We sell science kits through toy shops and schools, and want a six-legged walking robot kit for children of about ten.
The child builds it at home, then plays with it on a table or a smooth floor.

1. Volume: 100,000 kits a year.
2. A child builds it with a small cross-head screwdriver and side cutters. No soldering, no glue.
3. It walks at 40 mm/s or more and visibly lifts its feet, by at least 10 mm.
4. It can face any heading, with no limit on how often it turns round. A half turn takes 1 s at most, and it then walks the way it faces.
5. It needs no remote control. It follows a hand or avoids obstacles, and answers with light and sound.
6. It has two arms that the child poses and that stay as posed. Each hand holds a 7.5 mm pencil of 5 g.
7. Size: at most 170 mm high, and within a 200 mm circle with both arms stretched out.
8. Mass: at most 300 g with its cells.
9. Supply: 6 V from household AAA cells (IEC R03, up to 10.5 x 44.5 mm), which a parent can change.
10. Safety: EN 71-1 and EN 62115. The battery compartment opens only with a tool, and its screws stay with the cover.
11. Abuse: it survives a child's hand pressing on the head with 30 N, and being held or twisted while it runs.
12. Use is indoors and dry.
13. Cost aim: 9 euros a kit from the factory, without cells.

# The design

**What the brief asks of the machine**

1. The robot weighs up to 300 g, or 3 N. It walks on two tripods, so three feet always carry it, about 1 N each. With 30 N on the head, that becomes 33 / 3 = 11 N a foot. The feet stand about 50 mm from the middle, so the sides of their triangle lie about 25 mm from it, and still 18 mm at the end of a 14 mm stride. Whether that is enough for a body with cells in its head depends on the height of its centre of mass, still to be worked out.

**Two motors for six legs and every heading**

2. A servo for each of two joints a leg means twelve. At 9 g and 1 euro each they take 108 g and 12 euros, more than the whole cost aim. The legs must share a motor.

3. One motor for the left legs and one for the right would also steer. But a foot gains about 28 mm a crank turn at 50 mm from the middle, which turns the robot 32 degrees. A half turn then takes 5.6 crank turns, or 3.2 s at 107 rpm. The brief allows 1 s.

4. So one motor walks, and the other turns the upper body on the leg base. The cranks turn with the body, and the stride always follows the face. Both motors, the board and the cells sit above the waist. With a motor in the base, wires would cross the waist and limit its turns or need a slip ring.

**Getting a stride through a turning waist**

5. Two 40-tooth crank gears carry eccentrics of 3 mm throw. Three carriers hang on them like coupling rods and move round a 6 mm circle without tilting. The two outer carriers hold a collar, on which the ring hub turns. The middle one passes a stem through the collar's slot to the star hub. The hubs are half a turn apart, and each works three legs.

6. A guide in the base rocks and slides in each hub's forks. Without it, the hub would turn with the body.

**A leg that enlarges a 6 mm circle**

7. Each leg hangs by two links on an upright post. The upper link rocks on trunnions 27 mm from the waist axis. Its ball is at 17 mm and its leg pin at about 50 mm, a lever of 23 / 10 = 2.3. The feet therefore lift 6 x 2.3 = 14 mm. The stride is about the same, so a crank turn makes some 28 mm.

8. With a hand on the head at mid-stride, a standing foot's 11 N puts 25 N on the ball and 36 N on the post. Each 2.6 mm trunnion takes 18 N about 0.8 mm from its root, some 8 MPa. Near a stride's end, where a ball can come closer to its trunnions, that may double. ABS bears that too, at some 40 MPa. The upper link, which slides and has the ball, is acetal, and the hubs are nylon.

9. The foot is a TPE plug, for grip on a smooth table. Six identical legs need one set of moulds.

**Torque for walking and for turning**

10. Both motors are stock 130-size brushed motors, with 0.9 mN m at 9,400 rpm and, on this circuit, 2.6 mN m at stall.
 - Walking: 42/8 x 42/10 x 40/10 = 88:1. At 72% efficiency that gives 57 mN m at 107 rpm. Lifting the body takes 3 N x 7 mm = 21 mN m, and about 30 with friction.
 - Turning: a worm on 20 teeth, then 9 teeth in a 66-tooth ring, 147:1. At 38% that gives 50 mN m at 64 rpm. The thrust ring carries about 2 N of weight and 7 N of hub pull. With friction of 0.15 at 25 mm radius it needs 34 mN m. The loaded hub's swivel adds up to 12, so turning takes up to 46.

11. The worm holds the heading. The waist gear is also thrust ring, radial bearing and slip clutch: three spring bows click in notches of the waist ring at about 0.12 N m, below the drive's stall torque of 0.14 N m. One moulding does four jobs, which serves the cost aim.

**A head full of cells, light and sound**

12. Four AAA cells lie two by two in a tray in the head. M2 screws with E-clips stay in the cover, and they enter steel nuts because parents will open it often.

13. The board stands behind a smoked polycarbonate visor that passes infrared. A baffle walls the receiver off from the four emitters, from board to visor, so that it sees only reflected light. A slot in the crown lets the sound out.

14. A press of 30 N on the crown goes through both head shells to two bosses of the gearbox. 15 N x 15 mm on a cored 5 mm boss is about 20 MPa, half of what ABS stands.

15. Three pairs of leads with keyed plugs serve cells and motors. The key stops a reversed plug but not a swapped one, so the cells' pair needs another size. Their sockets lie along the board's left edge, open to the side while the left head shell is off. The leads come fitted to motors and terminals, so the child solders nothing.

**Arms that stay where a child puts them**

16. A 5 g pencil 46 mm from the cross pin asks 2.2 mN m, and the arm itself about 1. Bare plastic friction varies with each moulding, so O-rings of 1 mm cord, squeezed by 15 to 20%, hold the joints. The claw's three nubs stand on a 7.1 mm circle, which a 7.5 mm pencil stretches.

**Making 100,000 a year**

- Shells, frames, posts, lower links and gearbox: injection-moulded ABS, mostly 1.3 to 1.5 mm thick, with 0.5 to 1 degree of draft. Torso and head part at the middle seam.
- Gears, carriers, collar and guides: moulded acetal. Cranks, hubs and worm wheel: moulded nylon. The turntable is glass-filled nylon, for stiffness under the gearbox.
- Both compound gears come from one mould.
- Contacts: stamped from 0.2 mm spring steel and nickel plated.
- Waist shaft: sawn from 2.5 mm hexagon bar, which drives its gears without a key.
- Bought: motors, switch, plugs and sockets, 2 mm pins, O-rings, 23 tapping screws ST2.2, and the cover's screws, clips and nuts.

**Order of assembly**

1. Press pinion and worm on the motors. Fill the open gearbox half from one side, grease it and screw it shut.
2. Add waist shaft, turntable and waist pinion, then chest plate and torso shells.
3. Fit the right head shell. Slide in face and battery tray, plug in the leads, add the crown and close the head.
4. Set the body on waist gear and ring, and screw on the retainer from below.
5. Hook the lower links into the posts, slide the posts into the upper links, and snap three hips into each hub. Screw on both hubs, then the base frame. Funnels guide the posts' pointed pins into ring and base frame.
6. Put the hub guides in through the belly and close it. Clip on legs and arms, then load the cells.

For service, the left head shell comes off with its ear and exposes all three plugs.

**Check against the brief**

- Volume: 600,000 of each leg piece a year; the number of mould cavities has yet to be settled.
- Tools: joints are screwed, pressed or snapped. Whether a child can press on pinion, worm and E-clips by hand is to be tested; if not, they must come fitted.
- Speed: about 28 mm x 107 / 60 = 50 mm/s, to be tested.
- Foot lift: met, 14 mm, of which the joints' play takes 1 to 2 mm; 10 mm are asked. The body dips 7 mm between steps, so the belly's clearance falls from 21 to 14 mm.
- Turning: without end stops. A half turn takes 0.47 s at rated speed, of the 1 s allowed, but that isn't proof yet: start and stop must be added, and 46 of 50 mN m rests on a guessed friction. Turns are timed, not measured, so the heading drifts.
- Following, avoiding, light and sound: to be tested. Emitters, receiver, lamps, sounder and controller aren't in the model yet.
- Arms and pencil: to be tested.
- Size: met, 154 mm high (limit 170) and about 180 mm across stretched arms (limit 200).
- Mass: estimated at 273 g, to be weighed.
- Supply: met, four AAA cells, 4 x 1.5 = 6 V, with 10.8 x 44.7 mm of room for each between the tray's lips.
- Safety: tool-only cover and captive screws met; the standards are to be tested.
- 30 N on the head: trunnions and bosses stand it by calculation; to be tested as a whole.
- Held or twisted: the waist slips. The walking train has no clutch, to save pieces. A sum must show that its teeth bear the stall torque, 2.6 x 88 x 0.72 = 165 mN m, or it needs one. The controller cuts the motors after half a second of high current, with resettable fuses behind it. To be tested.
- Dry indoor use: met; there are no seals.
- Cost: not costed, and must be before release. Two stock motors, shared moulds and the four-in-one waist gear serve it.

Still open: the motor's mesh has an estimated contact ratio of only 1.04 with all play taken up. If tolerances can take it below 1, the cradle must hold the motor closer. Three gear meshes, and the stem in the collar's slot, run acetal on acetal, so they depend on grease. If they wear in a life test, one side of each must become a third plastic, such as PBT, as nylon would put the stem or collar nylon on nylon in its hub.

design.py (build123d, millimetres) builds the pieces and their assembly, and ends with product, the parts list, where each made piece names the folder of its shop programs. Its other words: bodies: what moves as one, the first standing still; joins: how the copies of a body hold; joints: a tree, each at 0 in the pose drawn; loops: pins that close a linkage; couples: gears, screws, belts and cables; cables: drawn only; order: each copy with the way it comes from, and how far; show: about six seconds of the product at work; yearly: how many are made in a year; spec: the ratings, loads, sizes and flows of such a product; drives: what moves each axis; tools: tool points with their payload; balances: it walks, flies, swims or balances. Part 1 of 3:

FILE: design.py
"""Follo, a six-legged walking robot kit in injection-moulded plastics.

One motor turns two crank gears, whose eccentrics move two hubs round small upright circles, half a turn apart. Each hub
works three legs. A second motor turns the body, and the cranks with it, so the robot walks the way it faces.
Left and right are the robot's own: its left is +x, its face looks along -y.
"""

import functools
import math

from build123d import *


# Moulding and fastening
WALL = 1.5  # shells
THIN = 1.3  # inner pieces
DRAFT = 1.0
FINE = 0.7  # draft of ribs and inner walls
PLAY = 0.1  # a side, in running fits
TIGHT = 0.04  # on the diameter, in press fits
SCREW_D, PILOT_D, CLEAR_D, BOSS_D, HEAD_ROOM_D = 2.2, 1.75, 2.4, 4.4, 4.8  # tapping screws ST2.2
PEG_D = 2.1  # dowels of the shells
SCREWS = {"Short screw": 6.5, "Ear screw": 9.5, "Waist screw": 13, "Case screw": 16}  # lengths

# Hips; radii are from the waist axis, heights from the floor
STANDING, LIFTED = (-90, 30, 150), (90, 210, 330)  # directions of the two tripods' legs
POST_R, FULCRUM_R = 28, 27
UPPER_Z, LOWER_Z = 50.5, 39  # where the links rock on a hip post
POST_TOP, POST_FOOT, POST_PIN_D, POST_PIN_L, POST_POINT = 52.6, 35.3, 3, 5.4, 1.4
TRUNNION_D, UPPER_END = 2.6, 5.3  # the upper link slides on two trunnions
KEY_FLATS, KEY_LIP, LOWER_WEB = 2.1, 1.9, 13.2  # the lower link's flatted pin lies in a keyhole
RAIL_IN, RAIL_OUT, RAIL_WIDE, RAIL_H = 4, 5.8, 6.4, 2.7  # half sizes of the links' side rails
LOWER_L, UPPER_L = 25, 34  # fulcrum to leg pin; ball to leg pin
BALL_DROP, BALL_D, NECK_D, NECK_RISE = 3.6, 4, 2.2, 30  # the ball lies below the line of the slot
SLOT_FROM, SLOT_TO = 6.3, 16  # the trunnions enter at its outer end, beyond their travel
LEG_PIN_D = 3  # all three cross pins of the links

# Leg, about its lower pin: x outward, z up
LEG_UPPER_PIN = (-1, 12)
LEG_CROWN = [(-7, 19.1), (0.3, 18.4), (5.7, 15.2), (8.3, 8.6), (9.7, -1), (9.5, -10.6), (7.9, -18.5), (4.8, -25.3), (2.2, -28.4), (-1.8, -29.5)]
LEG_FALL, LEG_FALL_AT = 2.7, 10.5  # the crown falls so much at this distance from the middle
LEG_WIDTHS = [(9.9, 21), (8.5, -10), (5.7, -31)]  # half width, height
LEG_RIM_X = -12
LEG_GROOVE_Z, LEG_GROOVE_W, LEG_GROOVE_DEEP = -10, 2.8, 0.5
LEG_END_Z = -24.2  # the crown ends here and shows the foot
WINDOW_W, CLIP_W = 4.4, 7.6
CLIP_FLOOR, CLIP_JAW_T = 1.8, (1.2, 0.9)  # the lower jaw is the longer one
CLIP_HOOK, CLIP_JAW = 170, 58  # a clip's seat is open between these two bearings, 2.65 wide
FOOT_TOP, FOOT_PEG_Z, FOOT_PEG_D, FOOT_PEG_END, FOOT_RIB = -13.3, -19, 5.2, -3, 0.3

# Hubs and their guides
THROW = 3
BALL_R, BALL_Z = 17, 47.5  # the balls' circle, and its height at mid stroke
SOCKET_W, SOCKET_TOP, SOCKET_FLOOR, SOCKET_THROAT = 6.6, 1.2, -3.4, 3.6
HUB_RING_Z, HUB_RING_H, HUB_RING_R, COLLAR_R = 9.6, 4.6, 14.9, 11.25  # the ring hub, above its balls
DRUM_R, DRUM_FLARE = 12.6, [(4.4, 4.4), (7, 7.1), (12.9, 8.6)]  # its inside, and the half width and height of its three legs
COLLAR_FLANGE, COLLAR_T = 1.2, 2
HUB_BOSS_D, HUB_BOSS_FOOT, STEM_D, STEM_W = 8, -9, 4.4, 6.6
FORK_X, FORK_T, FORK_TOP, FORK_END, FORK_MOUTH = 11.8, 2.6, -4.9, -15, 1.4
GUIDE_Y, GUIDE_Z, GUIDE_ARM, GUIDE_D, GUIDE_AXLE_D = 8.3, 27, 11, 2.6, 3.6
BEAM_X, BEAM_T, BEAM_TOP, BELLY_OPENING = 5.5, 1.6, 31, (15, 11.5)  # the guides go in through the belly; half sizes

# Waist ring and base frame
RING_R, RING_TOP, RING_STEP, RING_FOOT = 33, 67, 61.5, 57.7
RING_BORE, DETENT_R, DETENT_D, DETENT_DEEP = 31.6, 30.4, 4, 0.6
BOW_T, BOW_H, GEAR_RIM_R = 0.8, 2, 26.4  # greased, the clutch slips at about 0.12 N m, before the motor stalls
SKIRT_TOP_R, SKIRT_R, SKIRT_Z, SKIRT_GAP = 31, 26, 43.6, 15
DECK_Z, DECK_TOP, DECK_R = 59, 60.4, 22.2
PILLAR_R, PILLAR_FOOT, PILLAR_TOP = 24.5, 32.7, 48
PILLARS = range(0, 360, 60)
BELLY_Z, BELLY_R, BELLY_SLOPE, FRAME_R = 21, 12, 0.38, 27.4
CUP_D, CUP_TOP, FRAME_RIB_TOP = 7, 34.5, 32
TABLE_Z, TABLE_TOP = 64, 65.3  # the turntable
TABLE_OPENING = (37.2, 31.2)  # along the stride, across it
TABLE_SCREWS = [(-18.3, -6), (17.7, -7.8), (17.7, 7.8)]

# Gear trains; places are (y, z) from the middle between the cranks
CRANK_Z = 76.4
MODULE, SHIFT, BACKLASH, MESH_GAP = 0.5, 0.3, 0.08, 0.05
MOTOR_TEETH, WHEEL_TEETH, PINION_TEETH, CRANK_TEETH = 8, 42, 10, 40
WAIST_MODULE, WAIST_SHIFT, WAIST_BACKLASH = 0.7, 0.45, 0.26  # contact ratio 1.4, and 1.1 with all play taken up
WAIST_TEETH, WAIST_PINION_TEETH, WORM_WHEEL_TEETH = 66, 9, 20
WORM_D, WORM_L, WORM_GAP = 5, 8, 0.05  # pitch diameter
CRANK_SPREAD = 17 * 360 / (PINION_TEETH + CRANK_TEETH)  # a whole number of pitches, so both cranks mesh in step
GEAR_PIN_D, GEAR_PIN_L, GEAR_BORE = 2, 24, 2.1
CRANK_X, CRANK_W, ECCENTRIC_D, STRAP_D = -4.8, 3.2, 9.8, 12.2
CRANK_HOLE_D, CRANK_HOLE_AT, CRANK_KEY, CHEEK_D, CHEEK_T = 4.4, 4.3, (6, 4), 16.4, 1
RING_CARRIER_X, RING_CARRIER_T, STEM_CARRIER_T, OUTER_CARRIER_T = -8.9, 3.9, 3, 2.3
COLLAR_SCREW_Y, COLLAR_PILOT = 3, 5.3
COMPOUND_PINION, COMPOUND_HUB, COMPOUND_WHEEL = 7, 3.3, 2.2  # lengths along the axis
FIRST_X, SECOND_X = -4.8, 4.5  # where the compound gears' pinions start
MOTOR_D, MOTOR_FLATS, MOTOR_L, MOTOR_CAP, MOTOR_TABS = 20.1, 15.1, 25, 5, 3  # size 130
MOTOR_SHAFT_D, MOTOR_SHAFT_L, MOTOR_BOSS_D, MOTOR_BOSS_H = 2, 9, 6.15, 1.6
MOTOR_REAR_D, MOTOR_REAR_H, MOTOR_REAR_FLAT, MOTOR_TAB = 10, 2.3, 3.9, (4.5, 6)  # the end cap of an FA-130: its boss, and both tags beside one flat
MOTOR_X = -13.5  # both cans start here
MOTOR_PINION_L, MOTOR_GEAR_GAP = 3.6, 2
WAIST_MOTOR = (10.5, 31)
HEXAGON, SHAFT_L, WAIST_PINION_Z, WORM_WHEEL_W = 2.5, 45, 61, 3.5
JOURNAL_D, BEARING_D, UPPER_BEARING_L, LOWER_BEARING_L, SHAFT_CAP = 4.6, 7.4, 3, 5, 0.9  # the waist shaft runs on the hubs of its gears
CASE_BACK, COVER_BACK, COVER_DEEP = -9.2, 8.1, 17.4  # inner faces
CASE_R, TOWER_FRONT, TOWER_REAR, TOWER_TOP = 12.1, -17.8, 19, 25
CASE_SCREWS = [(-20.5, -8.5), (20.5, -8.5), (-15.2, 12), (16.4, 15)]
TORSO_SCREW, TORSO_PEG, TORSO_BOSS_X = (12, 5.8), (-12, 5.8), 19

# Torso: height, radius, x of the chest's crease, depth of the chest
TORSO_ROWS = [(TABLE_TOP + 0.1, 27.7, 13.9, 27.45), (76, 27.55, 16.2, 27.05), (86, 27.05, 18.4, 26.25), (96.6, 26.2, 20.6, 24.9)]
TORSO_TOP = TORSO_ROWS[-1][0]
CHEST_TOP, CHEST_FOOT, CHEST_TOP_W, CHEST_FOOT_W = 94.9, 84.5, 19.2, 15
NECK_W, NECK_L, NECK_CORNER = 46.4, 50, 18

# Arms
SHOULDER_X, SHOULDER_Z, SHOULDER_BOSS_D, SHOULDER_FACE, SHOULDER_INNER = 35.6, 91.3, 7.2, 32.2, 24.6
STUB_D, CROSS_PIN_D, CROSS_PIN_L, ARM_THROAT = 6.6, 3.2, 15, 2.8
JAW_X, JAW_W, JAW_THROAT, ARM_DOME_H = 3.2, 2, 2.6, 1.1
SPLIT_PEG_D, BARB, BARB_L = 4, 0.4, 1.3  # shoulder and elbow
CORD, FACE_GAP, GLAND_D, GLAND_L = 1, 0.85, 5.6, 1.3  # O-rings hold the pose: squeezed 15% between faces, 20% in glands
O_RINGS = {"Peg ring": SPLIT_PEG_D, "Pin ring": 3}  # bores
ARM_CUP_R, ARM_CUP_X, ARM_H, ARM_CUP_END, ARM_BAR_W, ARM_NOTCH_Z = 11.2, 4.2, 5.1, 12.3, 8.8, 2.2
ELBOW_X, ELBOW_R, ELBOW_SPLIT, ELBOW_LIP = 20, 3.9, -0.8, 3.4
FOREARM_L, FOREARM_W, FOREARM_H = 15.5, 8.4, 9
WRIST_D, WRIST_L = 3.2, 3
CLAW_X, CLAW_W, CLAW_T, CLAW_BORE, CLAW_GAP = 10.3, 18.4, 9, 10, 3.6
CLAW_BAND, CLAW_RING, CLAW_GRIP, CLAW_NUBS = 1.1, 0.95, 7.1, (-40, 40, 180)  # three nubs stand on a circle that a pencil stretches
ROLL_RANGE, LIFT_RANGE, ELBOW_RANGE = 106, (20, 76), 94  # roll and elbow: each way
ARM_POSES = {"left": (0, 43, 90, -19), "right": (80, 35, -67, -30)}  # roll, lift, elbow, wrist

# Head, about its centre
HEAD_Z, HEAD_R, CHEEK_R = 118.3, 36, 23.7  # its back is round
HOOD_X, HOOD_R, HOOD_Y, HOOD_TAPER = 12.8, 24, -41, 2
FACE_Y, VISOR_R, VISOR_T = 17, 55, 1.4  # centre and radius of the visor's sphere
OPENING_X, OPENING_R, OPENING_Z = 13.3, 20, -0.4
EYE = [(7.8, 2), (8.4, 8), (10.6, 10.9), (14.5, 11.6), (18.3, 10.6), (21, 6.8), (22, 2), (21, -2.8), (18.3, -6.8), (14.5, -7.9), (10.6, -7.1), (8.4, -4)]
EYE_LAMP, EYE_STRIPE = (15, 2), 2
EMITTERS = [(x, -14.5) for x in (-19, -9.9, 9.9, 19)]
RECEIVER, RECEIVER_BORE, EMITTER_BORE, COWL_W, TUBE_WALL = (0, -9), 8.7, 4.8, 6.4, 1.1
BUTTON_TOP, BUTTON_FOOT, BUTTON_TOP_W, BUTTON_FOOT_W, BUTTON_Z = 18, 11.1, 9.8, 8.2, 14
CROWN_R, CROWN_SEAT, CROWN_RIB_Y = 14.7, 29, 9
EAR_Z, EAR_R, EAR_SEAT, EAR_FACE, EAR_WELL_R = 0.9, 15.6, 29.5, 39, 10.1
EAR_CAP_R, EAR_CAP_H, EAR_DOME_R = 11.2, 5, 18
EAR_SCREW = (-5.2, -4.7)
HOOK_W, HOOK_T, HOOK_LEDGE, HOOK_BARB = 4, 1.1, 4.5, 0.5  # the caps' hooks
ANTENNA_X, ANTENNA_TOP, ANTENNA_BRACKET = 32, 25.6, 22.3
HEAD_SCREW, HEAD_PEG = (26, -12.5), (-19, 24.3)
BOARD_Y, BOARD_T, BOARD_W, BOARD_H, BOARD_CORNER = -21.4, 1.2, 55, 37, 8  # its rear face
BOARD_TAB_X, BOARD_TAB_H, BOARD_SCREWS = 30, 10, [(-20, 14.4), (20, 14.4)]
BAFFLE_Y, BAFFLE_LOW = -28, 19  # its rear face and its lower edge
SWITCH_W, SWITCH_H, SWITCH_BODY_H, SWITCH_KNOB_D, SWITCH_TRAVEL = 6, 5, 3.5, 3.5, 0.25
BUTTON_FLOAT = 0.35  # behind the visor, so that no tolerance holds the switch down
SOCKETS = {"walk": (15.8, -2.2), "waist": (15.8, -9.2), "cells": (15.8, 7)}  # JST PH, 2 ways, all open to the left side
PLUG_PITCH, PLUG_Z, PLUG_END, WIRE_D, WIRE_BEND = 2, 2.5, 8.2, 1, 3.1

# Battery bay for four AAA cells (IEC R03, 10.5 x 44.5)
CELL_D, CELL_L, CELL_PITCH = 10.3, 44.3, 10.8
TRAY_Z, TRAY_X, TRAY_H, TRAY_FLOOR, TRAY_WALL = 10.7, 23.8, 11, -10.9, 1.2  # its middle, half sizes inside, and floor
LEAD_WINDOW = (17, 22)  # its edges along x; it passes the terminals' plug, a JST PHR-2 of 5.8 x 4.5
TRAY_SIGN_X, COVER_SIGN_X = 14, 16
COVER_SCREWS = (-4.4, 25.8)  # heights
COVER_SEATS = (30.4, 19.8)  # y of their bosses' faces
COVER_SCREW_D, COVER_SCREW_L, SCREW_NECK_D, SCREW_NECK_L, E_CLIP_T = 2, 6, 1.5, 4, 0.4  # captive M2 screws: a DIN 6799 clip rides on each neck
NUT_FLATS, NUT_T, NUT_DEEP, LUG_L = 4, 1.6, 2.8, 6  # ISO 4032 M2; depths from the cover's bosses
STRIP_T, CONTACT_R, CONTACT_BACK, CONTACT_OFF, CONTACT_CORNER, TAG_L = 0.2, 5.1, 8.8, 0.4, 0.15, 3
FRONT_ROOT, REAR_ROOT, CROSS_FRONT = 5.2, 7.2, -2.9  # from the axes of the cells
TONGUE_W, TONGUE_BEND, TONGUE_SLOT, BEND_K = 3.2, 0.8, 0.5, 0.43
TONGUE = [(21, 6.2), (-56, 1.2)]  # each bend and the leg after it; 1 to 4 N on cells of 43.3 to 44.5 mm
LANCE, LANCE_ROOT = [(7, 6.4)], -1  # bent outward, it catches in a window of the tray
RIBBON_X, RIBBON_Y, RIBBON_T = -7, 20, 0.2

X, Y, Z = Vector(1, 0, 0), Vector(0, 1, 0), Vector(0, 0, 1)
CUT, KEEP = Mode.SUBTRACT, Mode.INTERSECT
UPRIGHT = (Align.CENTER, Align.CENTER, Align.MIN)


def polar(radius, angle, centre=(0, 0)):
    return centre[0] + radius * math.cos(math.radians(angle)), centre[1] + radius * math.sin(math.radians(angle))


def bearing(start, end):
    return math.degrees(math.atan2(end[1] - start[1], end[0] - start[0]))


def slope(angle):
    return math.tan(math.radians(angle))


def centres(first, second):
    return MODULE * (first + second) / 2 + MESH_GAP


# Places that follow from the sizes
CRANK_Y, FIRST_Z = polar(centres(PINION_TEETH, CRANK_TEETH), 90 - CRANK_SPREAD / 2)
CRANKS = [(-CRANK_Y, 0), (CRANK_Y, 0)]
FIRST = (0, FIRST_Z)
SECOND = polar(centres(PINION_TEETH, WHEEL_TEETH), 83, FIRST)
WALK_MOTOR = polar(centres(MOTOR_TEETH, WHEEL_TEETH), 151, SECOND)
MOTOR_SEATS = [(WALK_MOTOR, 90), (WAIST_MOTOR, 0)]  # place and turn
SHAFT_Y = WAIST_MOTOR[0] - (WORM_D + MODULE * WORM_WHEEL_TEETH) / 2 - WORM_GAP
SHAFT = (-math.sqrt((WAIST_MODULE * (WAIST_TEETH - WAIST_PINION_TEETH) / 2 + MESH_GAP) ** 2 - SHAFT_Y**2), SHAFT_Y)
WORM_WHEEL_Z = CRANK_Z + WAIST_MOTOR[1] - WORM_WHEEL_W / 2
SHAFT_SEAT = WORM_WHEEL_Z - CRANK_Z - 2 * PLAY
SHAFT_Z = WORM_WHEEL_Z + WORM_WHEEL_W - SHAFT_CAP - SHAFT_L
SHAFT_BORE = JOURNAL_D + 2 * PLAY
WAIST_PINION_W = TABLE_Z - 2 * PLAY - WAIST_PINION_Z
CASE_FOOT = TABLE_TOP - CRANK_Z
EAR_BOSS = (EAR_SCREW[0], EAR_SCREW[1] + HEAD_Z - CRANK_Z)
HANG = BALL_Z - CRANK_Z  # from a carrier's eyes down to its hub's balls
RETAINER_TOP = DECK_Z - 2 * PLAY
COLLAR_TOP = HUB_RING_Z + HUB_RING_H + 2 * PLAY
CHEEK_X = STEM_CARRIER_T / 2 + PLAY
OUTER_CARRIER_X = CHEEK_X + CHEEK_T + PLAY
CRANK_END = OUTER_CARRIER_X + OUTER_CARRIER_T
COLLAR_SCREWS = [(x, way * COLLAR_SCREW_Y) for x in (RING_CARRIER_X + RING_CARRIER_T / 2, CRANK_END) for way in (-1, 1)]
BEAM_Z = GUIDE_Z - GUIDE_AXLE_D / 2 - PLAY
GEAR_PINS = [*[(-GEAR_PIN_L / 2, at) for at in (*CRANKS, FIRST)], (COVER_DEEP + 2.9 - GEAR_PIN_L, SECOND)]  # where each starts along x
ROW, REACH = CELL_PITCH / 2, CELL_PITCH / 2 + CONTACT_OFF  # of cells and contacts, from the bay's middle
BOARD_FRONT = BOARD_Y - BOARD_T
JAW_Y = STUB_D / 2 + FACE_GAP + PLAY / 2 + JAW_W / 2
CLIP_R = LEG_PIN_D / 2 + PLAY
HOOK_TIP, JAW_TIP = polar(CLIP_R, CLIP_HOOK), polar(CLIP_R, CLIP_JAW)


# Features that many pieces share


def level(z):
    """Sketch plane for (x, y)."""
    return Plane.XY.offset(z)


def side(x):
    """Sketch plane for (y, z); lengths count along +x."""
    return Plane.YZ.offset(x)


def front(y):
    """Sketch plane for (x, z); lengths count forward, along -y."""
    return Plane.XZ.offset(-y)


def polygon(points, corner=0):
    area = sum(a[0] * b[1] - a[1] * b[0] for a, b in zip(points, points[1:] + points[:1]))
    with BuildSketch() as sketch:
        Polygon(*(points if area > 0 else points[::-1]), align=None)
        if corner:
            fillet(sketch.vertices(), corner)
    return sketch.sketch


def oblong(u0, u1, v0, v1, corner=0):
    return polygon([(u0, v0), (u1, v0), (u1, v1), (u0, v1)], corner)


def mirrored(points):
    """Points on one side of the first axis, followed by their images on the other."""
    return points + [(u, -v) for u, v in points[::-1] if v]


def disc(d, at=(0, 0)):
    with BuildSketch() as sketch:
        with Locations(at):
            Circle(d / 2)
    return sketch.sketch


def oval(length, width, at=(0, 0), turn=0):
    with BuildSketch() as sketch:
        with Locations(at):
            SlotOverall(length, width, rotation=turn)
    return sketch.sketch


def pad(plane, sketch, length, draft=0, mode=Mode.ADD):
    """Extrudes a sketch from a plane, either way; draft narrows it as it goes."""
    extrude(plane * sketch, amount=abs(length), dir=plane.z_dir * math.copysign(1, length), taper=draft, mode=mode)


def both_ways(plane, sketch, length, draft=0, mode=Mode.ADD):
    """Extrudes a sketch to both sides of a parting plane."""
    extrude(plane * sketch, amount=length, both=True, taper=draft, mode=mode)


def drafted(plane, outline, length, draft=FINE, mode=Mode.ADD):
    """Like pad, for a curved outline that is a function of its inset."""
    loft([plane.offset(way) * outline(abs(way) * slope(draft)).face() for way in (0, length)], ruled=True, mode=mode)


def peg(plane, at, d, length, draft=DRAFT, mode=Mode.ADD):
    """A boss, pin or cored hole that starts on a plane at diameter d."""
    with Locations(Plane(plane.from_local_coords(at), plane.x_dir, plane.z_dir * math.copysign(1, length))):
        if draft:
            Cone(d / 2, d / 2 - abs(length) * slope(draft), abs(length), align=UPRIGHT, mode=mode)
        else:
            Cylinder(d / 2, abs(length), align=UPRIGHT, mode=mode)


def hole(plane, at, d, length, lead_in=0):
    """A straight pin hole, with a lead-in at its mouth."""
    peg(plane, at, d, length, 0, CUT)
    if lead_in:
        peg(plane, at, d + 2 * lead_in, math.copysign(1.5 * lead_in, length), 45, CUT)


def bore(plane, at, d, length, seat=2.8):
    """A drafted hole that ends in a short straight seat."""
    rest = length - math.copysign(seat, length)
    peg(plane, at, d + 2 * abs(rest) * slope(DRAFT), rest, mode=CUT)
    hole(plane.offset(rest), at, d, length - rest)


def pilot(plane, at, length):
    """The tapered hole in which a tapping screw cuts its thread."""
    peg(plane, at, PILOT_D + abs(length) * slope(DRAFT), length, mode=CUT)
    peg(plane, at, PILOT_D + 0.5, math.copysign(0.3, length), 45, CUT)


def pin(plane, at, d, length, lead_in=0.3):
    """A straight pin with a chamfered end."""
    way = math.copysign(1, length)
    peg(plane, at, d, length - way * lead_in, 0)
    peg(plane.offset(length - way * lead_in), at, d, way * lead_in, 45)


def spin(points, mode=Mode.ADD):
    """Revolves an outline of (radius, z) about z."""
    revolve(Plane.XZ * polygon(points), Axis.Z, mode=mode)


def teeth(count, module, shift=0, backlash=BACKLASH, top=0.9, root=1.25):
    """An involute gear of 20 degrees, with a tooth on +x."""
    pitch = module * count / 2
    base = pitch * math.cos(math.radians(20))
    tip, foot = pitch + module * (shift + top), pitch + module * (shift - root)
    involute = lambda r: math.tan(math.acos(base / r)) - math.acos(base / r)
    thick = module * (math.pi / 2 + 2 * shift * slope(20)) - backlash
    half = lambda r: math.degrees(thick / (2 * pitch) + involute(pitch) - involute(max(r, base)))
    start, step, edges = foot if foot > base - 0.05 else base, 360 / count, []
    for k in range(count):
        at = lambda r, way, tooth=k: polar(r, tooth * step + way * half(r))
        for way in (-1, 1):
            edges.append(Edge.make_three_point_arc(at(start, way), at((start + tip) / 2, way), at(tip, way)))
            if start > foot:
                edges.append(Edge.make_line(at(foot, way), at(start, way)))
        edges += [Edge.make_line(at(tip, -1), at(tip, 1)), Edge.make_line(at(foot, 1), at(foot, -1, k + 1))]
    return Face(Wire(edges))


def hexagon(across_flats):
    return polygon([polar(across_flats / math.sqrt(3), angle) for angle in range(0, 360, 60)])


# Legs


def leg_crown(inset):
    """The leg's domed outer face, as a solid that reaches past its rim and its sides."""
    sections = []
    for y, fall in ((-LEG_FALL_AT, LEG_FALL), (0, 0), (LEG_FALL_AT, LEG_FALL)):
        points = []
        for k, (x, z) in enumerate(LEG_CROWN):
            inward = bearing(LEG_CROWN[max(k - 1, 0)], LEG_CROWN[min(k + 1, len(LEG_CROWN) - 1)]) - 90
            u, v = polar(inset + fall, inward, (x, z))
            points.append(Vector(u, y, v))
        top, tip = (Vector(LEG_RIM_X - 2 - inset, y, p.Z) for p in (points[0], points[-1]))
        curve = Edge.make_spline(points, parameters=[0, 7.3, 13.6, 20.7, 30.4, 40, 48, 55.5, 59.5, 63.6])
        sections.append(Wire([curve, *(Edge.make_line(a, b) for a, b in ((points[-1], tip), (tip, top), (top, points[0])))]))
    return Solid.make_loft(sections)


def leg_sides(inset):
    """The room between the leg's two flat sides."""
    with BuildPart() as sides:
        for x in (LEG_RIM_X - inset, 12):
            less = inset + (x - LEG_RIM_X) * slope(DRAFT)
            with BuildSketch(side(x)):
                with BuildLine():
                    arcs = [ThreePointArc(*[(way * (w - less), z) for w, z in LEG_WIDTHS]) for way in (-1, 1)]
                    Line(arcs[0] @ 0, arcs[1] @ 0)
                    Line(arcs[0] @ 1, arcs[1] @ 1)
                make_face()
        loft(ruled=True)
    return sides.part


@functools.cache
def leg_form(inset):
    with BuildPart() as form:
        add(leg_crown(inset))
        add(leg_sides(inset), mode=KEEP)
    return form.part


def leg_rim(shift=0):
    """All that lies behind the leg's open side."""
    with BuildPart() as behind:
        with BuildSketch(Plane.XZ):
            with BuildLine(Pos(shift, 0)):
                Polyline((-0.8, -30), (-0.8, -45), (-30, -45), (-30, 36), (-3.6, 36), (-4.6, 15.9), (-7, 15.7))
                ThreePointArc((-7, 15.7), (-9.7, 14.2), (-10.5, 11))
                Line((-10.5, 11), (-6.5, -16))
                ThreePointArc((-6.5, -16), (-4.6, -24.2), (-0.8, -30))
            make_face()
        extrude(amount=25, both=True)
    return behind.part


def leg_mouth(less=0):
    """The notch at the leg's lower end, where the foot shows."""
    with BuildPart() as mouth:
        with BuildSketch(side(LEG_RIM_X)):
            add(oblong(-8, 8, -40, LEG_END_Z + 3))
            with Locations((0, LEG_END_Z + 7.5)):
                Circle(7.5 + less, mode=CUT)
        extrude(amount=26)
    return mouth.part


def leg_windows(end, top=JAW_TIP[1]):
    """The two windows through which the mould forms the clips' hooks and jaws; they end so far outward of the pins."""
    with BuildPart() as windows:
        for x, z in ((0, 0), LEG_UPPER_PIN):
            flare = (12 - end) * slope(2)
            pad(side(x + 12), oblong(-WINDOW_W / 2 - flare, WINDOW_W / 2 + flare, z - CLIP_R - 0.02 - flare, z + top + flare), end - 12, 2)
    return windows.part


def make_leg_shell():
    with BuildPart() as room:
        add(leg_crown(WALL))
        add(leg_mouth())
        add(leg_sides(WALL), mode=KEEP)
        # A clip for each link. Its stiff floor bears the weight, its hook a pull, its two stops a push; the jaw only keeps the pin down
        for (x, z), jaw in zip(((0, 0), LEG_UPPER_PIN), CLIP_JAW_T):
            half, floor, reach = CLIP_W / 2 + 0.2, z - CLIP_R - CLIP_FLOOR - 0.2, CLIP_R + CLIP_FLOOR + 12
            pad(side(x + 12), oblong(-half, half, floor, z - CLIP_R + 0.1), -reach, FINE, CUT)
            pad(side(x + 12), oblong(-WINDOW_W / 2, WINDOW_W / 2, floor, z + HOOK_TIP[1] + 0.17), -reach, FINE, CUT)
            pad(side(x + 12), oblong(-half, half, floor, z + 0.6), JAW_TIP[0] - 12, FINE, CUT)
            pad(side(x + 12), oblong(-2.5, 2.5, z + 0.7, z + JAW_TIP[1] + jaw + 0.8), JAW_TIP[0] - 12, 4, CUT)
        bore(side(9), (0, FOOT_PEG_Z), FOOT_PEG_D, FOOT_PEG_END - 9)  # peg for the foot
        for angle in range(30, 360, 120):  # ribs on it bite into the foot
            peg(side(9), polar(FOOT_PEG_D / 2 + FOOT_RIB - 0.45, angle, (0, FOOT_PEG_Z)), 1.3, FOOT_PEG_END + 0.4 - 9, mode=CUT)
        peg(side(FOOT_PEG_END), (0, FOOT_PEG_Z), FOOT_PEG_D - 2.4, 8)
    with BuildPart() as groove:
        pad(side(12), oblong(-14, 14, LEG_GROOVE_Z - LEG_GROOVE_W / 2, LEG_GROOVE_Z + LEG_GROOVE_W / 2), -23, 1.5)
        add(leg_form(LEG_GROOVE_DEEP), mode=CUT)
    with BuildPart() as strip:
        pad(side(12), oblong(-2.6, 2.6, 0, 22), -13, DRAFT)
        add(leg_crown(0.2), mode=CUT)
    with BuildPart() as shell:
        add(leg_form(0))
        add(room.part, mode=CUT)
        add(leg_rim(), mode=CUT)
        add(groove.part, mode=CUT)
        add(strip.part, mode=CUT)
        add(leg_windows(0), mode=CUT)
        for at in ((0, 0), LEG_UPPER_PIN):
            both_ways(front(0), disc(2 * CLIP_R, at), CLIP_W / 2 + 0.3, mode=CUT)
    return shell.part


def make_foot():
    """A soft plug in the leg's lower end, stretched over a ribbed peg."""
    with BuildPart() as toe:
        add(leg_crown(0))
        add(leg_mouth(PLAY), mode=KEEP)
    with BuildPart() as foot:
        add(leg_crown(WALL + PLAY))
        add(toe.part)
        add(leg_sides(WALL + PLAY), mode=KEEP)
        both_ways(front(0), polygon([(-18, FOOT_TOP + 0.2), (14, FOOT_TOP - 0.4), (14, 24), (-18, 24)]), 14, mode=CUT)
        add(leg_rim(0.2), mode=CUT)
        bore(side(9), (0, FOOT_PEG_Z), FOOT_PEG_D - 2 * TIGHT, FOOT_PEG_END - 9.2, 3)
    return foot.part


def make_hip_post():
    """Stands on its own axis; z = 0 is its lower shoulder. Its pins are pointed, to find their sockets."""
    top, half = POST_TOP - POST_FOOT, RAIL_IN - PLAY
    x, low, high = FULCRUM_R - POST_R, LOWER_Z - POST_FOOT, UPPER_Z - POST_FOOT
    lip, gap = low + KEY_LIP, KEY_FLATS / 2 + 0.07
    with BuildPart() as post:
        both_ways(front(0), oblong(-2, 2, 0, top), 1.2)
        both_ways(front(0), oblong(0, 2.4, low, top - 1.2), 2.9)
        both_ways(front(0), oblong(x - CLIP_R - KEY_LIP, 2.6, 0, lip, 0.8), half, FINE)
        peg(level(top), (0, 0), 5.2, -1.2, 0)  # thrust collar
        for way in (-1, 1):
            peg(front(0), (x, high), 3.6, way * (RAIL_IN - 0.15))
            pin(front(0), (x, high), TRUNNION_D, way * UPPER_END, 0.3)
            keyhole = [(x - gap, low), (x + gap, low), (x + gap, lip + LEG_PIN_D + 0.4), (-5, lip + LEG_PIN_D + 0.4), (-5, lip - 0.3), (x - gap - 0.3, lip - 0.3), (x - gap, lip - 0.6)]
            pad(front(way * RAIL_IN), polygon(keyhole), way * RAIL_IN, 0.5, CUT)
        both_ways(front(0), disc(2 * CLIP_R, (x, low)), RAIL_IN, mode=CUT)
        for z, way in ((top, 1), (0, -1)):
            peg(level(z), (0, 0), POST_PIN_D, way * (POST_PIN_L - POST_POINT), 0)
            peg(level(z + way * (POST_PIN_L - POST_POINT)), (0, 0), POST_PIN_D, way * POST_POINT, 35)
    return post.part


def make_lower_link():
    """A closed frame along +x. Its inner pin enters the post's keyhole only while the link hangs straight down."""
    with BuildPart() as link:
        both_ways(front(0), polygon(mirrored([(0, RAIL_H), (14, RAIL_H), (LOWER_L, 2)])), 7)
        both_ways(front(0), disc(4.2, (LOWER_L, 0)), 7)
        both_ways(level(0), oblong(-4, LOWER_L + 3, -RAIL_OUT, RAIL_OUT), 4, DRAFT, KEEP)
        both_ways(front(0), disc(6.6), RAIL_WIDE + 0.5)
        both_ways(level(0), oblong(-4, LOWER_L + 3, -RAIL_WIDE, RAIL_WIDE), 4, DRAFT, KEEP)
        for way in (-1, 1):  # the gaps for the post and for the leg's clip, with a web between them
            for start, end in ((-5, LOWER_WEB), (LOWER_WEB + 1.6, LOWER_L + 4)):
                pad(level(4 * way), oblong(start, end, -RAIL_IN - 0.07, RAIL_IN + 0.07), -4 * way, DRAFT, CUT)
        both_ways(front(0), disc(LEG_PIN_D, (LOWER_L, 0)), RAIL_IN + 0.5)
        both_ways(front(0), disc(LEG_PIN_D) & oblong(-2, 2, -KEY_FLATS / 2, KEY_FLATS / 2), RAIL_IN + 0.5)
    return link.part


def link_slot():
    width = TRUNNION_D + 2 * PLAY
    return oval(SLOT_TO - SLOT_FROM + width, width, ((SLOT_FROM + SLOT_TO) / 2, BALL_DROP))


def make_upper_link():
    """A frame that slides and rocks on the post's upper trunnions; its ball, at the origin, sits in a hub."""
    rail = [(SLOT_FROM, RAIL_H), (17, RAIL_H), (UPPER_L, 2.1)]
    keel = [(2.7, 0.3), (2.7, -RAIL_H), (4.5, -3.4), (19, -3.4), (24, -2), (SLOT_FROM, 1.5)]  # deep under the slot, where the weight bears
    with BuildPart() as link:
        both_ways(front(0), polygon([(x, BALL_DROP + z) for x, z in mirrored(rail)]), 7)
        both_ways(front(0), disc(4.2, (UPPER_L, BALL_DROP)), 7)
        both_ways(front(0), disc(2 * RAIL_H, (SLOT_FROM, BALL_DROP)), 7)
        both_ways(front(0), polygon([(x, BALL_DROP + z) for x, z in keel]), 7)
        plan = [(2, 3.6), (5, RAIL_WIDE), (22.6, RAIL_WIDE), (24, RAIL_OUT), (UPPER_L + 3, RAIL_OUT)]
        both_ways(level(BALL_DROP), polygon(mirrored(plan)), 4, DRAFT, KEEP)
        for way in (-1, 1):
            for start, end in ((4.3, 21), (22.6, UPPER_L + 4)):
                pad(level(BALL_DROP + 4 * way), oblong(start, end, -RAIL_IN - 0.07, RAIL_IN + 0.07, 0.8), -4 * way, DRAFT, CUT)
        pad(level(BALL_DROP + 0.8), oblong(0, 6, -RAIL_IN - 0.05, RAIL_IN + 0.05), 4, mode=CUT)
        both_ways(front(0), disc(LEG_PIN_D, (UPPER_L, BALL_DROP)), RAIL_IN + 0.5)
        both_ways(front(0), link_slot(), 7, mode=CUT)
        entry = TRUNNION_D / 2 + PLAY
        pad(level(BALL_DROP), oblong(SLOT_TO - entry, SLOT_TO + entry, -UPPER_END - PLAY, UPPER_END + PLAY), -RAIL_H - 1, mode=CUT)
        x, z = polar(1, NECK_RISE)
        peg(Plane((0, 0, 0), Y, (x, 0, z)), (0, 0), NECK_D, 4.1, 0)
        both_ways(front(0), polygon([(0, 0), (0.8, 1.7), (2.5, BALL_DROP + 0.25), (3.6, BALL_DROP + 0.25), polar(4, NECK_RISE)]), 1)  # gusset
        Sphere(BALL_D / 2, rotation=(0, 90 - NECK_RISE, 0))
    return link.part


# Leg base


def ball_seats(angles):
    """Snap seats for the upper links' balls, open upward and outward."""
    with BuildPart() as seats:
        for angle in angles:
            place = Plane((*polar(BALL_R, angle), 0), x_dir=polar(1, angle), z_dir=Z)
            with Locations(place):
                Sphere(BALL_D / 2 + PLAY / 2)
            peg(place, (0, 0), SOCKET_THROAT, SOCKET_TOP + 0.1, 0)
            peg(place.offset(SOCKET_TOP + 0.1), (0, 0), BALL_D + PLAY, -0.3, 45)
            pad(place.offset(-1), polygon(mirrored([(0.2, 0.9), (2.6, 2.5)])), SOCKET_TOP + 1.1)
    return seats.part


def hub_sockets(angles, way):
    """Three ball sockets. Two run on down as forks, with a blind slot and a flared mouth for the guide."""
    for k, angle in enumerate(angles):
        place = Plane((*polar(BALL_R, angle), SOCKET_TOP), x_dir=polar(1, angle), z_dir=Z)
        pad(place, oblong(-3.8, 1.5, -SOCKET_W / 2, SOCKET_W / 2), (FORK_END if k else SOCKET_FLOOR) - SOCKET_TOP, 0.5)
    y, gap, end = way * GUIDE_Y, GUIDE_D / 2 + PLAY, level(FORK_END)
    for x, half, top in ((FORK_X, SOCKET_W, SOCKET_FLOOR), (FORK_X + FORK_T, gap, FORK_TOP)):
        flare = (top - FORK_END) * slope(0.5)
        pad(end, oblong(-x - flare, x + flare, y - half - flare, y + half + flare), top - FORK_END, 0.5, CUT)
    pad(end, oblong(-FORK_X - FORK_T - 0.9, FORK_X + FORK_T + 0.9, y - gap - 1, y + gap + 1), FORK_MOUTH, 35, CUT)


def hub_drum(less=0):
    """The outside of the ring hub's drum."""
    with BuildPart() as drum:
        peg(level(SOCKET_TOP), (0, 0), 2 * (HUB_RING_R - less), HUB_RING_Z + HUB_RING_H - SOCKET_TOP, 0.5)
        peg(level(SOCKET_TOP), (0, 0), 2 * (HUB_RING_R - less), SOCKET_FLOOR - SOCKET_TOP, 0.5)
    return drum.part


def make_ring_hub():
    """Works the standing tripod; z = 0 at its balls. A drum that turns on the collar, cut away over the other hub"""
    flare = [(SOCKET_W / 2 - 0.3, SOCKET_FLOOR), (SOCKET_W / 2 - 0.05, SOCKET_TOP), *DRUM_FLARE]
    with BuildPart() as legs:
        peg(level(DRUM_FLARE[-1][1]), (0, 0), 2 * BALL_R, 9, 0)
        for angle in STANDING:
            pad(Plane((0, 0, 0), polar(1, angle + 90), polar(1, angle)), polygon(flare + [(-u, z) for u, z in flare[::-1]]), BALL_R)
    with BuildPart() as hub:
        add(hub_drum())
        add(legs.part, mode=KEEP)
        hub_sockets(STANDING, 1)
        peg(level(SOCKET_FLOOR), (0, 0), 2 * (DRUM_R + PLAY), HUB_RING_Z - SOCKET_FLOOR, 0.5, CUT)
        peg(level(HUB_RING_Z), (0, 0), 2 * (COLLAR_R + PLAY), HUB_RING_H, 0.5, CUT)
        peg(level(HUB_RING_Z), (0, 0), 2 * (COLLAR_R + 0.3), 0.3, 45, CUT)
        add(ball_seats(STANDING), mode=CUT)
    return hub.part


def make_star_hub():
    """Works the lifted tripod; z = 0 at its balls. Its boss turns on the stem"""
    with BuildPart() as arms:
        for angle in LIFTED:
            pad(Plane((0, 0, SOCKET_TOP), x_dir=polar(1, angle), z_dir=Z), oblong(2, BALL_R - 3, -1.7, 1.7), HUB_BOSS_FOOT, FINE)
        spin([(3, HUB_BOSS_FOOT + 2), (11, SOCKET_FLOOR), (BALL_R, SOCKET_FLOOR), (BALL_R, HUB_BOSS_FOOT), (3, HUB_BOSS_FOOT)], CUT)
    with BuildPart() as hub:
        hub_sockets(LIFTED, -1)
        add(arms.part)
        peg(level(SOCKET_TOP), (0, 0), HUB_BOSS_D, HUB_BOSS_FOOT - SOCKET_TOP)
        hole(level(SOCKET_TOP), (0, 0), STEM_D + 2 * PLAY, HUB_BOSS_FOOT - SOCKET_TOP, 0.2)
        add(ball_seats(LIFTED), mode=CUT)
    return hub.part


def make_hub_guide():
    """Rocks and slides on its axle, and keeps a hub from turning with the body. Its shoulders lie between the hub's forks"""
    arm, half = FORK_X - PLAY, GUIDE_AXLE_D / 2
    with BuildPart() as guide:
        both_ways(side(0), disc(GUIDE_AXLE_D), arm)
        for way in (-1, 1):
            blade = [(half, 0), (half, GUIDE_ARM - 4), (2.4, GUIDE_ARM - 2), (2.4, GUIDE_ARM + 0.6), (1.4, GUIDE_ARM + 1.5)]
            pad(side(way * arm), polygon(blade + [(-y, z) for y, z in blade[::-1]]), -way * 2.2)
            pin(side(way * arm), (0, GUIDE_ARM), GUIDE_D, way * (FORK_T - PLAY))
    return guide.part


def skirt_window(angle, top=DECK_Z):
    """The gap between two skirts, up to the spoke above it."""
    gap, spoke = SKIRT_GAP / 2, Plane((0, 0, 0), x_dir=polar(1, angle), z_dir=Z)
    half = [(gap + 2.5, SKIRT_Z - 1), (gap + 0.2, SKIRT_Z + 2), (gap, RING_FOOT)]
    with BuildPart() as window:
        pad(Plane(spoke.x_dir * (DECK_R - 1), spoke.y_dir, spoke.x_dir), polygon(half + [(-y, z) for y, z in half[::-1]]), 14)
        pad(spoke.offset(RING_FOOT), oblong(DECK_R - 1, DETENT_R - 0.4, -gap, gap), top - RING_FOOT)
    return window.part


def make_waist_ring():
    """z = 0 at the floor. Six skirts hang between the legs, six spokes carry the upper ends of the posts."""
    with BuildPart() as ring:
        spin([(RING_R, RING_TOP), (RING_R - 0.1, RING_STEP), (RING_R - 1, RING_STEP), (RING_R - 1.05, RING_FOOT), (SKIRT_TOP_R, RING_FOOT),
              (SKIRT_R, SKIRT_Z), (SKIRT_R - WALL, SKIRT_Z), (DETENT_R - 0.05, DECK_TOP), (DETENT_R, TABLE_Z - 0.3), (RING_BORE, TABLE_Z - 0.3),
              (RING_BORE + 0.05, RING_TOP)])
        for angle in STANDING + LIFTED:
            spoke = Plane((0, 0, 0), x_dir=polar(1, angle), z_dir=Z)
            gap = SKIRT_GAP / 2
            add(skirt_window(angle), mode=CUT)
            pad(spoke.offset(DECK_Z), polygon(mirrored([(DECK_R, gap), (DETENT_R - 0.5, gap), (DETENT_R + 1, 0)])), DECK_TOP - DECK_Z)
            peg(spoke.offset(DECK_Z), (POST_R, 0), 5.4, POST_TOP + PLAY - DECK_Z)
            peg(spoke.offset(POST_TOP + PLAY), (POST_R, 0), POST_PIN_D + 3 * PLAY, DECK_Z - POST_TOP - PLAY, mode=CUT)
            peg(spoke.offset(POST_TOP + PLAY), (POST_R, 0), POST_PIN_D + 1.2, 0.8, 35, CUT)  # funnel for the post's point
            peg(spoke.offset(DECK_TOP), (DETENT_R + DETENT_DEEP - DETENT_D / 2, 0), DETENT_D + 0.04, TABLE_Z - DECK_TOP, 0, CUT)  # notch of the clutch
        for angle in PILLARS:
            at = polar(PILLAR_R, angle)
            peg(level(SKIRT_Z + 0.7), at, BOSS_D + 0.2, PILLAR_FOOT - SKIRT_Z - 0.7)
            peg(level(SKIRT_Z + 0.7), at, BOSS_D + 0.2, PILLAR_TOP - SKIRT_Z - 0.7)
            pilot(level(PILLAR_FOOT), at, 7)
            peg(level(PILLAR_TOP), at, 2.2, PILLAR_FOOT + 7 + THIN - PILLAR_TOP, mode=CUT)  # cored
    return ring.part


def belly(rise):
    """All that lies under the base frame's conical underside, raised by so much."""
    with BuildPart() as under:
        spin([(0, 0), (70, 0), (70, BELLY_Z + rise + (70 - BELLY_R) * BELLY_SLOPE), (BELLY_R, BELLY_Z + rise), (0, BELLY_Z + rise)])
    return under.part


def belly_opening(more):
    x, y = (half + more for half in BELLY_OPENING)
    return oblong(-x, x, -y, y, 3 + more)


def beam_notches(deeper=0):
    """The seats of the guides' axles, open below"""
    half, foot = GUIDE_AXLE_D / 2 + PLAY, BEAM_Z - deeper
    with BuildPart() as notches:
        for y in (-GUIDE_Y, GUIDE_Y):
            mouth = [(half + 0.4, foot), (half + 0.4, BEAM_Z), (half + 0.02, BEAM_Z + 0.5), (half, GUIDE_Z)][not deeper:]
            both_ways(side(0), polygon([(y + u, z) for u, z in mouth] + [(y - u, z) for u, z in mouth[::-1]]), BEAM_X + BEAM_T)
            both_ways(side(0), disc(2 * half, (y, GUIDE_Z)), BEAM_X + BEAM_T)
    return notches.part


def make_base_frame():
    """z = 0 at the floor. A six-sided dish with sockets for the posts, cups for the pillars and two beams for the guides."""
    floor, beam = level(BELLY_Z), BEAM_T / 2 + 0.05
    with BuildPart() as frame:
        pad(floor, polygon([polar(FRAME_R * 2 / math.sqrt(3), angle) for angle in range(30, 360, 60)], 6), 12)
        add(belly(WALL), mode=KEEP)
        for angle in STANDING + LIFTED:
            spoke = Plane((0, 0, BELLY_Z), x_dir=polar(1, angle), z_dir=Z)
            peg(spoke, (POST_R, 0), 6.8, POST_FOOT - PLAY - BELLY_Z)
            pad(spoke, polygon([(19.5, -0.75), (POST_R, -0.75), (POST_R, 0.75), (19.5, 0.75)]), 7.5, FINE)
        for angle in PILLARS:
            spoke = Plane((0, 0, BELLY_Z), x_dir=polar(1, angle), z_dir=Z)
            peg(spoke, (PILLAR_R, 0), CUP_D + 0.6, CUP_TOP - BELLY_Z)
            pad(spoke, oblong(PILLAR_R - 0.75, PILLAR_R + 0.75, -POST_R / 2, POST_R / 2), FRAME_RIB_TOP - BELLY_Z, FINE)
        for x in (-BEAM_X, BEAM_X):
            pad(floor, oblong(x - beam, x + beam, -BELLY_OPENING[1] - 4, BELLY_OPENING[1] + 4), BEAM_TOP - BELLY_Z, FINE)
        pad(floor, oblong(-BEAM_X, BEAM_X, -beam, beam), BEAM_TOP - BELLY_Z, FINE)
        peg(floor, (0, 0), BOSS_D + 0.4, BEAM_TOP - BELLY_Z)
        add(belly(0), mode=CUT)
        pad(floor, belly_opening(0.05), BEAM_Z - BELLY_Z, FINE, CUT)
        add(beam_notches(), mode=CUT)
        pilot(level(BEAM_Z), (0, 0), BEAM_TOP - BEAM_Z)
        for angle in STANDING + LIFTED:
            at = polar(POST_R, angle)
            peg(level(POST_FOOT - PLAY), at, POST_PIN_D + 3 * PLAY, -POST_PIN_L - 0.3, mode=CUT)
            peg(level(POST_FOOT - PLAY), at, POST_PIN_D + 2, -1, 45, CUT)  # funnel for the post's point
        for angle in PILLARS:
            at = polar(PILLAR_R, angle)
            hole(level(CUP_TOP), at, BOSS_D, PILLAR_FOOT - CUP_TOP, 0.6)
            hole(level(PILLAR_FOOT), at, CLEAR_D, -THIN)
            peg(floor, at, HEAD_ROOM_D + 0.1, PILLAR_FOOT - THIN - BELLY_Z, mode=CUT)
    return frame.part


def make_belly_plate():
    """z = 0 at the floor. It closes the dish, and its ribs close the beams' notches under the guides"""
    floor, high = level(BELLY_Z), BEAM_Z - BELLY_Z
    with BuildPart() as plate:
        pad(floor, belly_opening(-1.5 * PLAY), 6)
        add(belly(WALL), mode=KEEP)
        for x in (-BEAM_X, BEAM_X):
            pad(floor, oblong(x - BEAM_T / 2, x + BEAM_T / 2, 0.3 - BELLY_OPENING[1], BELLY_OPENING[1] - 0.3), high, FINE)
        peg(floor, (0, 0), HEAD_ROOM_D + 2 * THIN, high)
        add(belly(0), mode=CUT)
        peg(floor, (0, 0), HEAD_ROOM_D + 0.1, high - THIN, mode=CUT)
        hole(level(BEAM_Z), (0, 0), CLEAR_D, -THIN)
    return plate.part


def make_waist_gear():
    """Internal gear, greased bearing and slip clutch in one: the noses of three spring bows lie in the ring's notches"""
    high, rim = TABLE_Z - DECK_TOP, GEAR_RIM_R
    with BuildPart() as gear:
        with BuildSketch():
            Circle(DETENT_R - 0.4)
            with PolarLocations(DETENT_R + DETENT_DEEP - DETENT_D / 2, 3, STANDING[0]):
                Circle(DETENT_D / 2)
            Circle(DETENT_R - 0.4 - BOW_T, mode=CUT)
            Circle(rim)
            with PolarLocations(0, 3, LIFTED[0]):
                add(polygon([polar(rim - 1, -8), polar(DETENT_R - 0.15, -8), polar(DETENT_R - 0.15, 0), polar(DETENT_R - 0.15, 8), polar(rim - 1, 8)]))
        extrude(amount=BOW_H)
        peg(level(0), (0, 0), 2 * rim, high, 0)
        pad(level(0), teeth(WAIST_TEETH, WAIST_MODULE, WAIST_SHIFT, -WAIST_BACKLASH, 1.45, 0.9), high, mode=CUT)
    return gear.part


def make_turntable():
    """Carries the gearbox on the waist gear. Its skirt runs on that gear's rim, and a closer land behind the pinion keeps the teeth in mesh"""
    inside, foot = GEAR_RIM_R + 2 * PLAY, DECK_TOP + BOW_H + 2 * PLAY - TABLE_Z
    land = disc(2 * inside + THIN) & disc(12, polar(inside, bearing((0, 0), SHAFT)))
    with BuildPart() as table:
        peg(level(0), (0, 0), 2 * (RING_BORE - 4 * PLAY), TABLE_TOP - TABLE_Z, 0)
        spin([(inside, 0), (inside, foot + 0.3), (inside + 0.3, foot), (inside + THIN, foot), (inside + THIN, 0)])
        pad(level(0), land - disc(2 * (GEAR_RIM_R + PLAY)), foot + 0.3)
        pad(level(0), oval(*TABLE_OPENING, turn=90), TABLE_TOP - TABLE_Z, mode=CUT)
        for at in TABLE_SCREWS:
            peg(level(0), at, BOSS_D + 0.4, RETAINER_TOP - TABLE_Z)
            peg(level(RETAINER_TOP - TABLE_Z), at, CLEAR_D + 0.2, TABLE_TOP - RETAINER_TOP, mode=CUT)
        peg(level(0), SHAFT, BEARING_D, LOWER_BEARING_L)
        bore(level(LOWER_BEARING_L), SHAFT, SHAFT_BORE, -LOWER_BEARING_L)
    return table.part


def make_waist_retainer():
    """Runs under the ring's spokes, and holds the base when the robot is picked up"""
    with BuildPart() as retainer:
        peg(level(0), (0, 0), 2 * (DECK_R + 2), -THIN, 0)
        pad(level(0), oval(*TABLE_OPENING, turn=90), -THIN, mode=CUT)
        peg(level(0), SHAFT, 3, WAIST_PINION_Z - PLAY - RETAINER_TOP)  # keeps the waist pinion 0.5 above the ring's spokes
        for at in TABLE_SCREWS:
            hole(level(0), at, CLEAR_D, -THIN)
        for angle in PILLARS:  # notches that pass the ring's pillars
            hole(level(0), polar(PILLAR_R, angle), BOSS_D + 0.8, -THIN)
    return retainer.part

# Drive


def carrier_plate(*stem):
    """Two straps for the eccentrics, a bridge under the pinion, and a stem with these corners on one side."""
    with BuildSketch() as plate:
        with Locations(*CRANKS):
            Circle(STRAP_D / 2)
        half = [(CRANK_Y, -0.8), (CRANK_Y + 1.5, -5.8), *stem]
        add(polygon(half + [(-y, z) for y, z in half[::-1]]))
        with Locations(*CRANKS):
            Circle(ECCENTRIC_D / 2 + PLAY, mode=CUT)
    return plate.sketch


def collar_plate():
    """A carrier's outline, with a foot that stands on the collar and reaches over the ring hub."""
    sole, half = HANG + COLLAR_TOP, COLLAR_SCREW_Y + BOSS_D / 2 + 0.2
    return carrier_plate((half, -8.2), (half, sole + 4), (12, sole + 1.6), (12, sole))


def make_ring_carrier():
    """Hangs on both cranks like a coupling rod, and carries the collar's right side."""
    with BuildPart() as carrier:
        pad(side(RING_CARRIER_X), collar_plate(), RING_CARRIER_T)
        pad(side(RING_CARRIER_X), oblong(-3.9, 3.9, -7.4, -2.1, 1), RING_CARRIER_T - WALL, DRAFT, CUT)
        for at in COLLAR_SCREWS[:2]:
            hole(level(HANG + COLLAR_TOP), at, PILOT_D, COLLAR_PILOT, 0.2)
    return carrier.part


def make_outer_carrier():
    """Moves with the ring carrier and carries the collar's left side, so that the load hangs between the two."""
    sole = level(HANG + COLLAR_TOP)
    with BuildPart() as carrier:
        pad(side(OUTER_CARRIER_X), collar_plate(), OUTER_CARRIER_T)
        for at in COLLAR_SCREWS[2:]:
            peg(sole, at, BOSS_D, COLLAR_PILOT + 0.8, 0)
            hole(sole, at, PILOT_D, COLLAR_PILOT, 0.2)
    return carrier.part


def make_collar():
    """The ring hub's swivel; z = 0 at the hub's balls. Its slot guides the stem carrier."""
    foot, top, flange, inside = HUB_RING_Z - PLAY, COLLAR_TOP, COLLAR_R + COLLAR_FLANGE, COLLAR_R - THIN
    run = 2 * THROW + STEM_W / 2 + 0.4
    with BuildPart() as collar:
        spin([(0, top), (COLLAR_R - 0.35, top), (COLLAR_R - 0.05, top - 0.3), (COLLAR_R, foot), (flange, foot), (flange, foot - THIN),
              (inside + 0.05, foot - THIN), (inside, top - COLLAR_T), (0, top - COLLAR_T)])
        pad(level(top), oblong(-STEM_D / 2 - PLAY, STEM_D / 2 + PLAY, -run, run, 1.5), -COLLAR_T, mode=CUT)
        for at in COLLAR_SCREWS:
            hole(level(top), at, CLEAR_D, -COLLAR_T)
    return collar.part


def make_stem_carrier():
    """The middle coupling rod. Its stem has two ribs that run in the collar's slot, and ends in the star hub's swivel."""
    shoulder, end = HANG + SOCKET_TOP + PLAY, HANG + HUB_BOSS_FOOT - PLAY
    with BuildPart() as carrier:
        both_ways(side(0), carrier_plate((STEM_W / 2, -8.2), (STEM_W / 2, shoulder)), STEM_CARRIER_T / 2)
        both_ways(side(0), oblong(-0.9, 0.9, shoulder, -9.4), STEM_D / 2)
        pin(level(shoulder), (0, 0), STEM_D, end - shoulder, 0.2)
        hole(level(end), (0, 0), PILOT_D, 7.2)
    return carrier.part


def crank_keyway(more=0):
    """An oval hole in the crank's second eccentric."""
    with BuildPart() as keyway:
        pad(level(CHEEK_X - CRANK_X), oval(*(size + more for size in CRANK_KEY), (0, -CRANK_HOLE_AT)), CRANK_X - CHEEK_X, 0.5)
    return keyway.part


def make_crank_gear():
    """Along z, with an eccentric on each face, half a turn apart."""
    with BuildPart() as gear:
        pad(level(0), teeth(CRANK_TEETH, MODULE, -SHIFT), CRANK_W)
        for start, length, way in ((0, CASE_BACK + PLAY - CRANK_X, 1), (CRANK_W, CHEEK_X - CRANK_X - CRANK_W, -1)):
            pin(level(start), (0, way * THROW), ECCENTRIC_D, length)
        hole(level(-5), (0, CRANK_HOLE_AT), CRANK_HOLE_D, 13)
        add(crank_keyway(), mode=CUT)
        hole(level(-5), (0, 0), GEAR_BORE, 13)
    return gear.part


def make_outer_eccentric():
    """A crank's third eccentric, in step with its first. The oval key on its cheek lies in the crank's keyway."""
    key, long = lambda less: oval(*(size - less for size in CRANK_KEY), (0, -CRANK_HOLE_AT)), 4.6
    with BuildPart() as eccentric:
        peg(level(0), (0, 0), CHEEK_D, CHEEK_T, 0)
        pin(level(CHEEK_T), (0, THROW), ECCENTRIC_D, CRANK_END - CHEEK_X - CHEEK_T, 0.2)
        pad(level(0), key(PLAY / 2), -long, 0.5)
        pad(level(-long), key(PLAY / 2 + 2 * long * slope(0.5)), -0.4, 45)
        pad(level(-long - 0.4), key(2.4), long + 0.4, 0.5, CUT)
        hole(level(0), (0, 0), GEAR_BORE, 4, 0.3)
    return eccentric.part


def make_compound_gear():
    wheel = COMPOUND_PINION + COMPOUND_HUB
    with BuildPart() as gear:
        pad(level(0), teeth(PINION_TEETH, MODULE, SHIFT), COMPOUND_PINION)
        peg(level(wheel), (0, 0), 6.4, -COMPOUND_HUB)
        pad(level(wheel), teeth(WHEEL_TEETH, MODULE, -SHIFT, top=1), COMPOUND_WHEEL)
        hole(level(wheel + COMPOUND_WHEEL), (0, 0), GEAR_BORE, -wheel - COMPOUND_WHEEL, 0.3)
    return gear.part


def make_motor_pinion():
    """Teeth of full height and thickness, which stay in mesh as the motor shifts in its cradle; the backlash comes off the wheel."""
    with BuildPart() as pinion:
        pad(level(0), teeth(MOTOR_TEETH, MODULE, SHIFT, 0, top=1, root=1.1), MOTOR_PINION_L)
        hole(level(0), (0, 0), MOTOR_SHAFT_D - TIGHT, MOTOR_PINION_L)
    return pinion.part


def make_worm():
    """One start, right-handed; a groove lies on +x at z = 0."""
    lead, tip, root = math.pi * MODULE, WORM_D / 2 + 0.9 * MODULE, WORM_D / 2 - 1.2 * MODULE
    half = lambda r: lead / 4 + (r - WORM_D / 2) * slope(20)
    groove = Plane.XZ * polygon(mirrored([(root, half(root)), (tip + 0.1, half(tip + 0.1))]))
    turn = Solid.sweep(groove.face(), Wire(Edge.make_helix(lead, lead, WORM_D / 2)), is_frenet=True)
    with BuildPart() as worm:
        with Locations(Rot(0, 0, 40)):
            Cylinder(tip, WORM_L, align=UPRIGHT)
        for k in range(-1, 6):
            add(Pos(0, 0, k * lead) * turn, mode=CUT, clean=False)
        hole(level(0), (0, 0), MOTOR_SHAFT_D - TIGHT, WORM_L)
    return worm.part


def make_worm_wheel():
    """Straight teeth, with backlash for the worm's lead. Its hub is the shaft's upper journal."""
    hub = UPPER_BEARING_L + 2 * PLAY
    with BuildPart() as wheel:
        pad(level(0), teeth(WORM_WHEEL_TEETH, MODULE), WORM_WHEEL_W)
        pin(level(0), (0, 0), JOURNAL_D, -hub, 0.2)
        pad(level(-hub), hexagon(HEXAGON - TIGHT), hub + WORM_WHEEL_W - SHAFT_CAP, mode=CUT)
        peg(level(-hub), (0, 0), 3.2, 0.5, 45, CUT)
    return wheel.part


def make_waist_pinion():
    """Its hub is the shaft's lower journal."""
    top, floor = WAIST_PINION_W + LOWER_BEARING_L - 0.5, SHAFT_Z - WAIST_PINION_Z
    with BuildPart() as pinion:
        pad(level(0), teeth(WAIST_PINION_TEETH, WAIST_MODULE, WAIST_SHIFT, 0, root=1.35), WAIST_PINION_W)
        pin(level(WAIST_PINION_W), (0, 0), JOURNAL_D, top - WAIST_PINION_W, 0.2)
        pad(level(top), hexagon(HEXAGON - TIGHT), floor - top, mode=CUT)
        peg(level(top), (0, 0), 3.2, -0.5, 45, CUT)
    return pinion.part


def make_waist_shaft():
    with BuildPart() as shaft:
        pad(level(0), hexagon(HEXAGON), SHAFT_L)
    return shaft.part


def motor_section(more, at=(0, 0), turn=0):
    with BuildSketch() as section:
        with Locations(at):
            Circle(MOTOR_D / 2 + more)
            Rectangle(2 * MOTOR_D, MOTOR_FLATS + 2 * more, rotation=turn, mode=KEEP)
    return section.sketch


def case_outline(inset, foot):
    """The crank chamber and the tower over it."""
    end, top = CRANK_Y + CASE_R - inset, CASE_R - inset
    with BuildSketch() as outline:
        add(oblong(-end, end, foot + inset, top))
        fillet(outline.vertices().group_by(Axis.Y)[-1], top)
        add(oblong(TOWER_FRONT + inset, TOWER_REAR - inset, 0, TOWER_TOP - inset))
    return outline.sketch
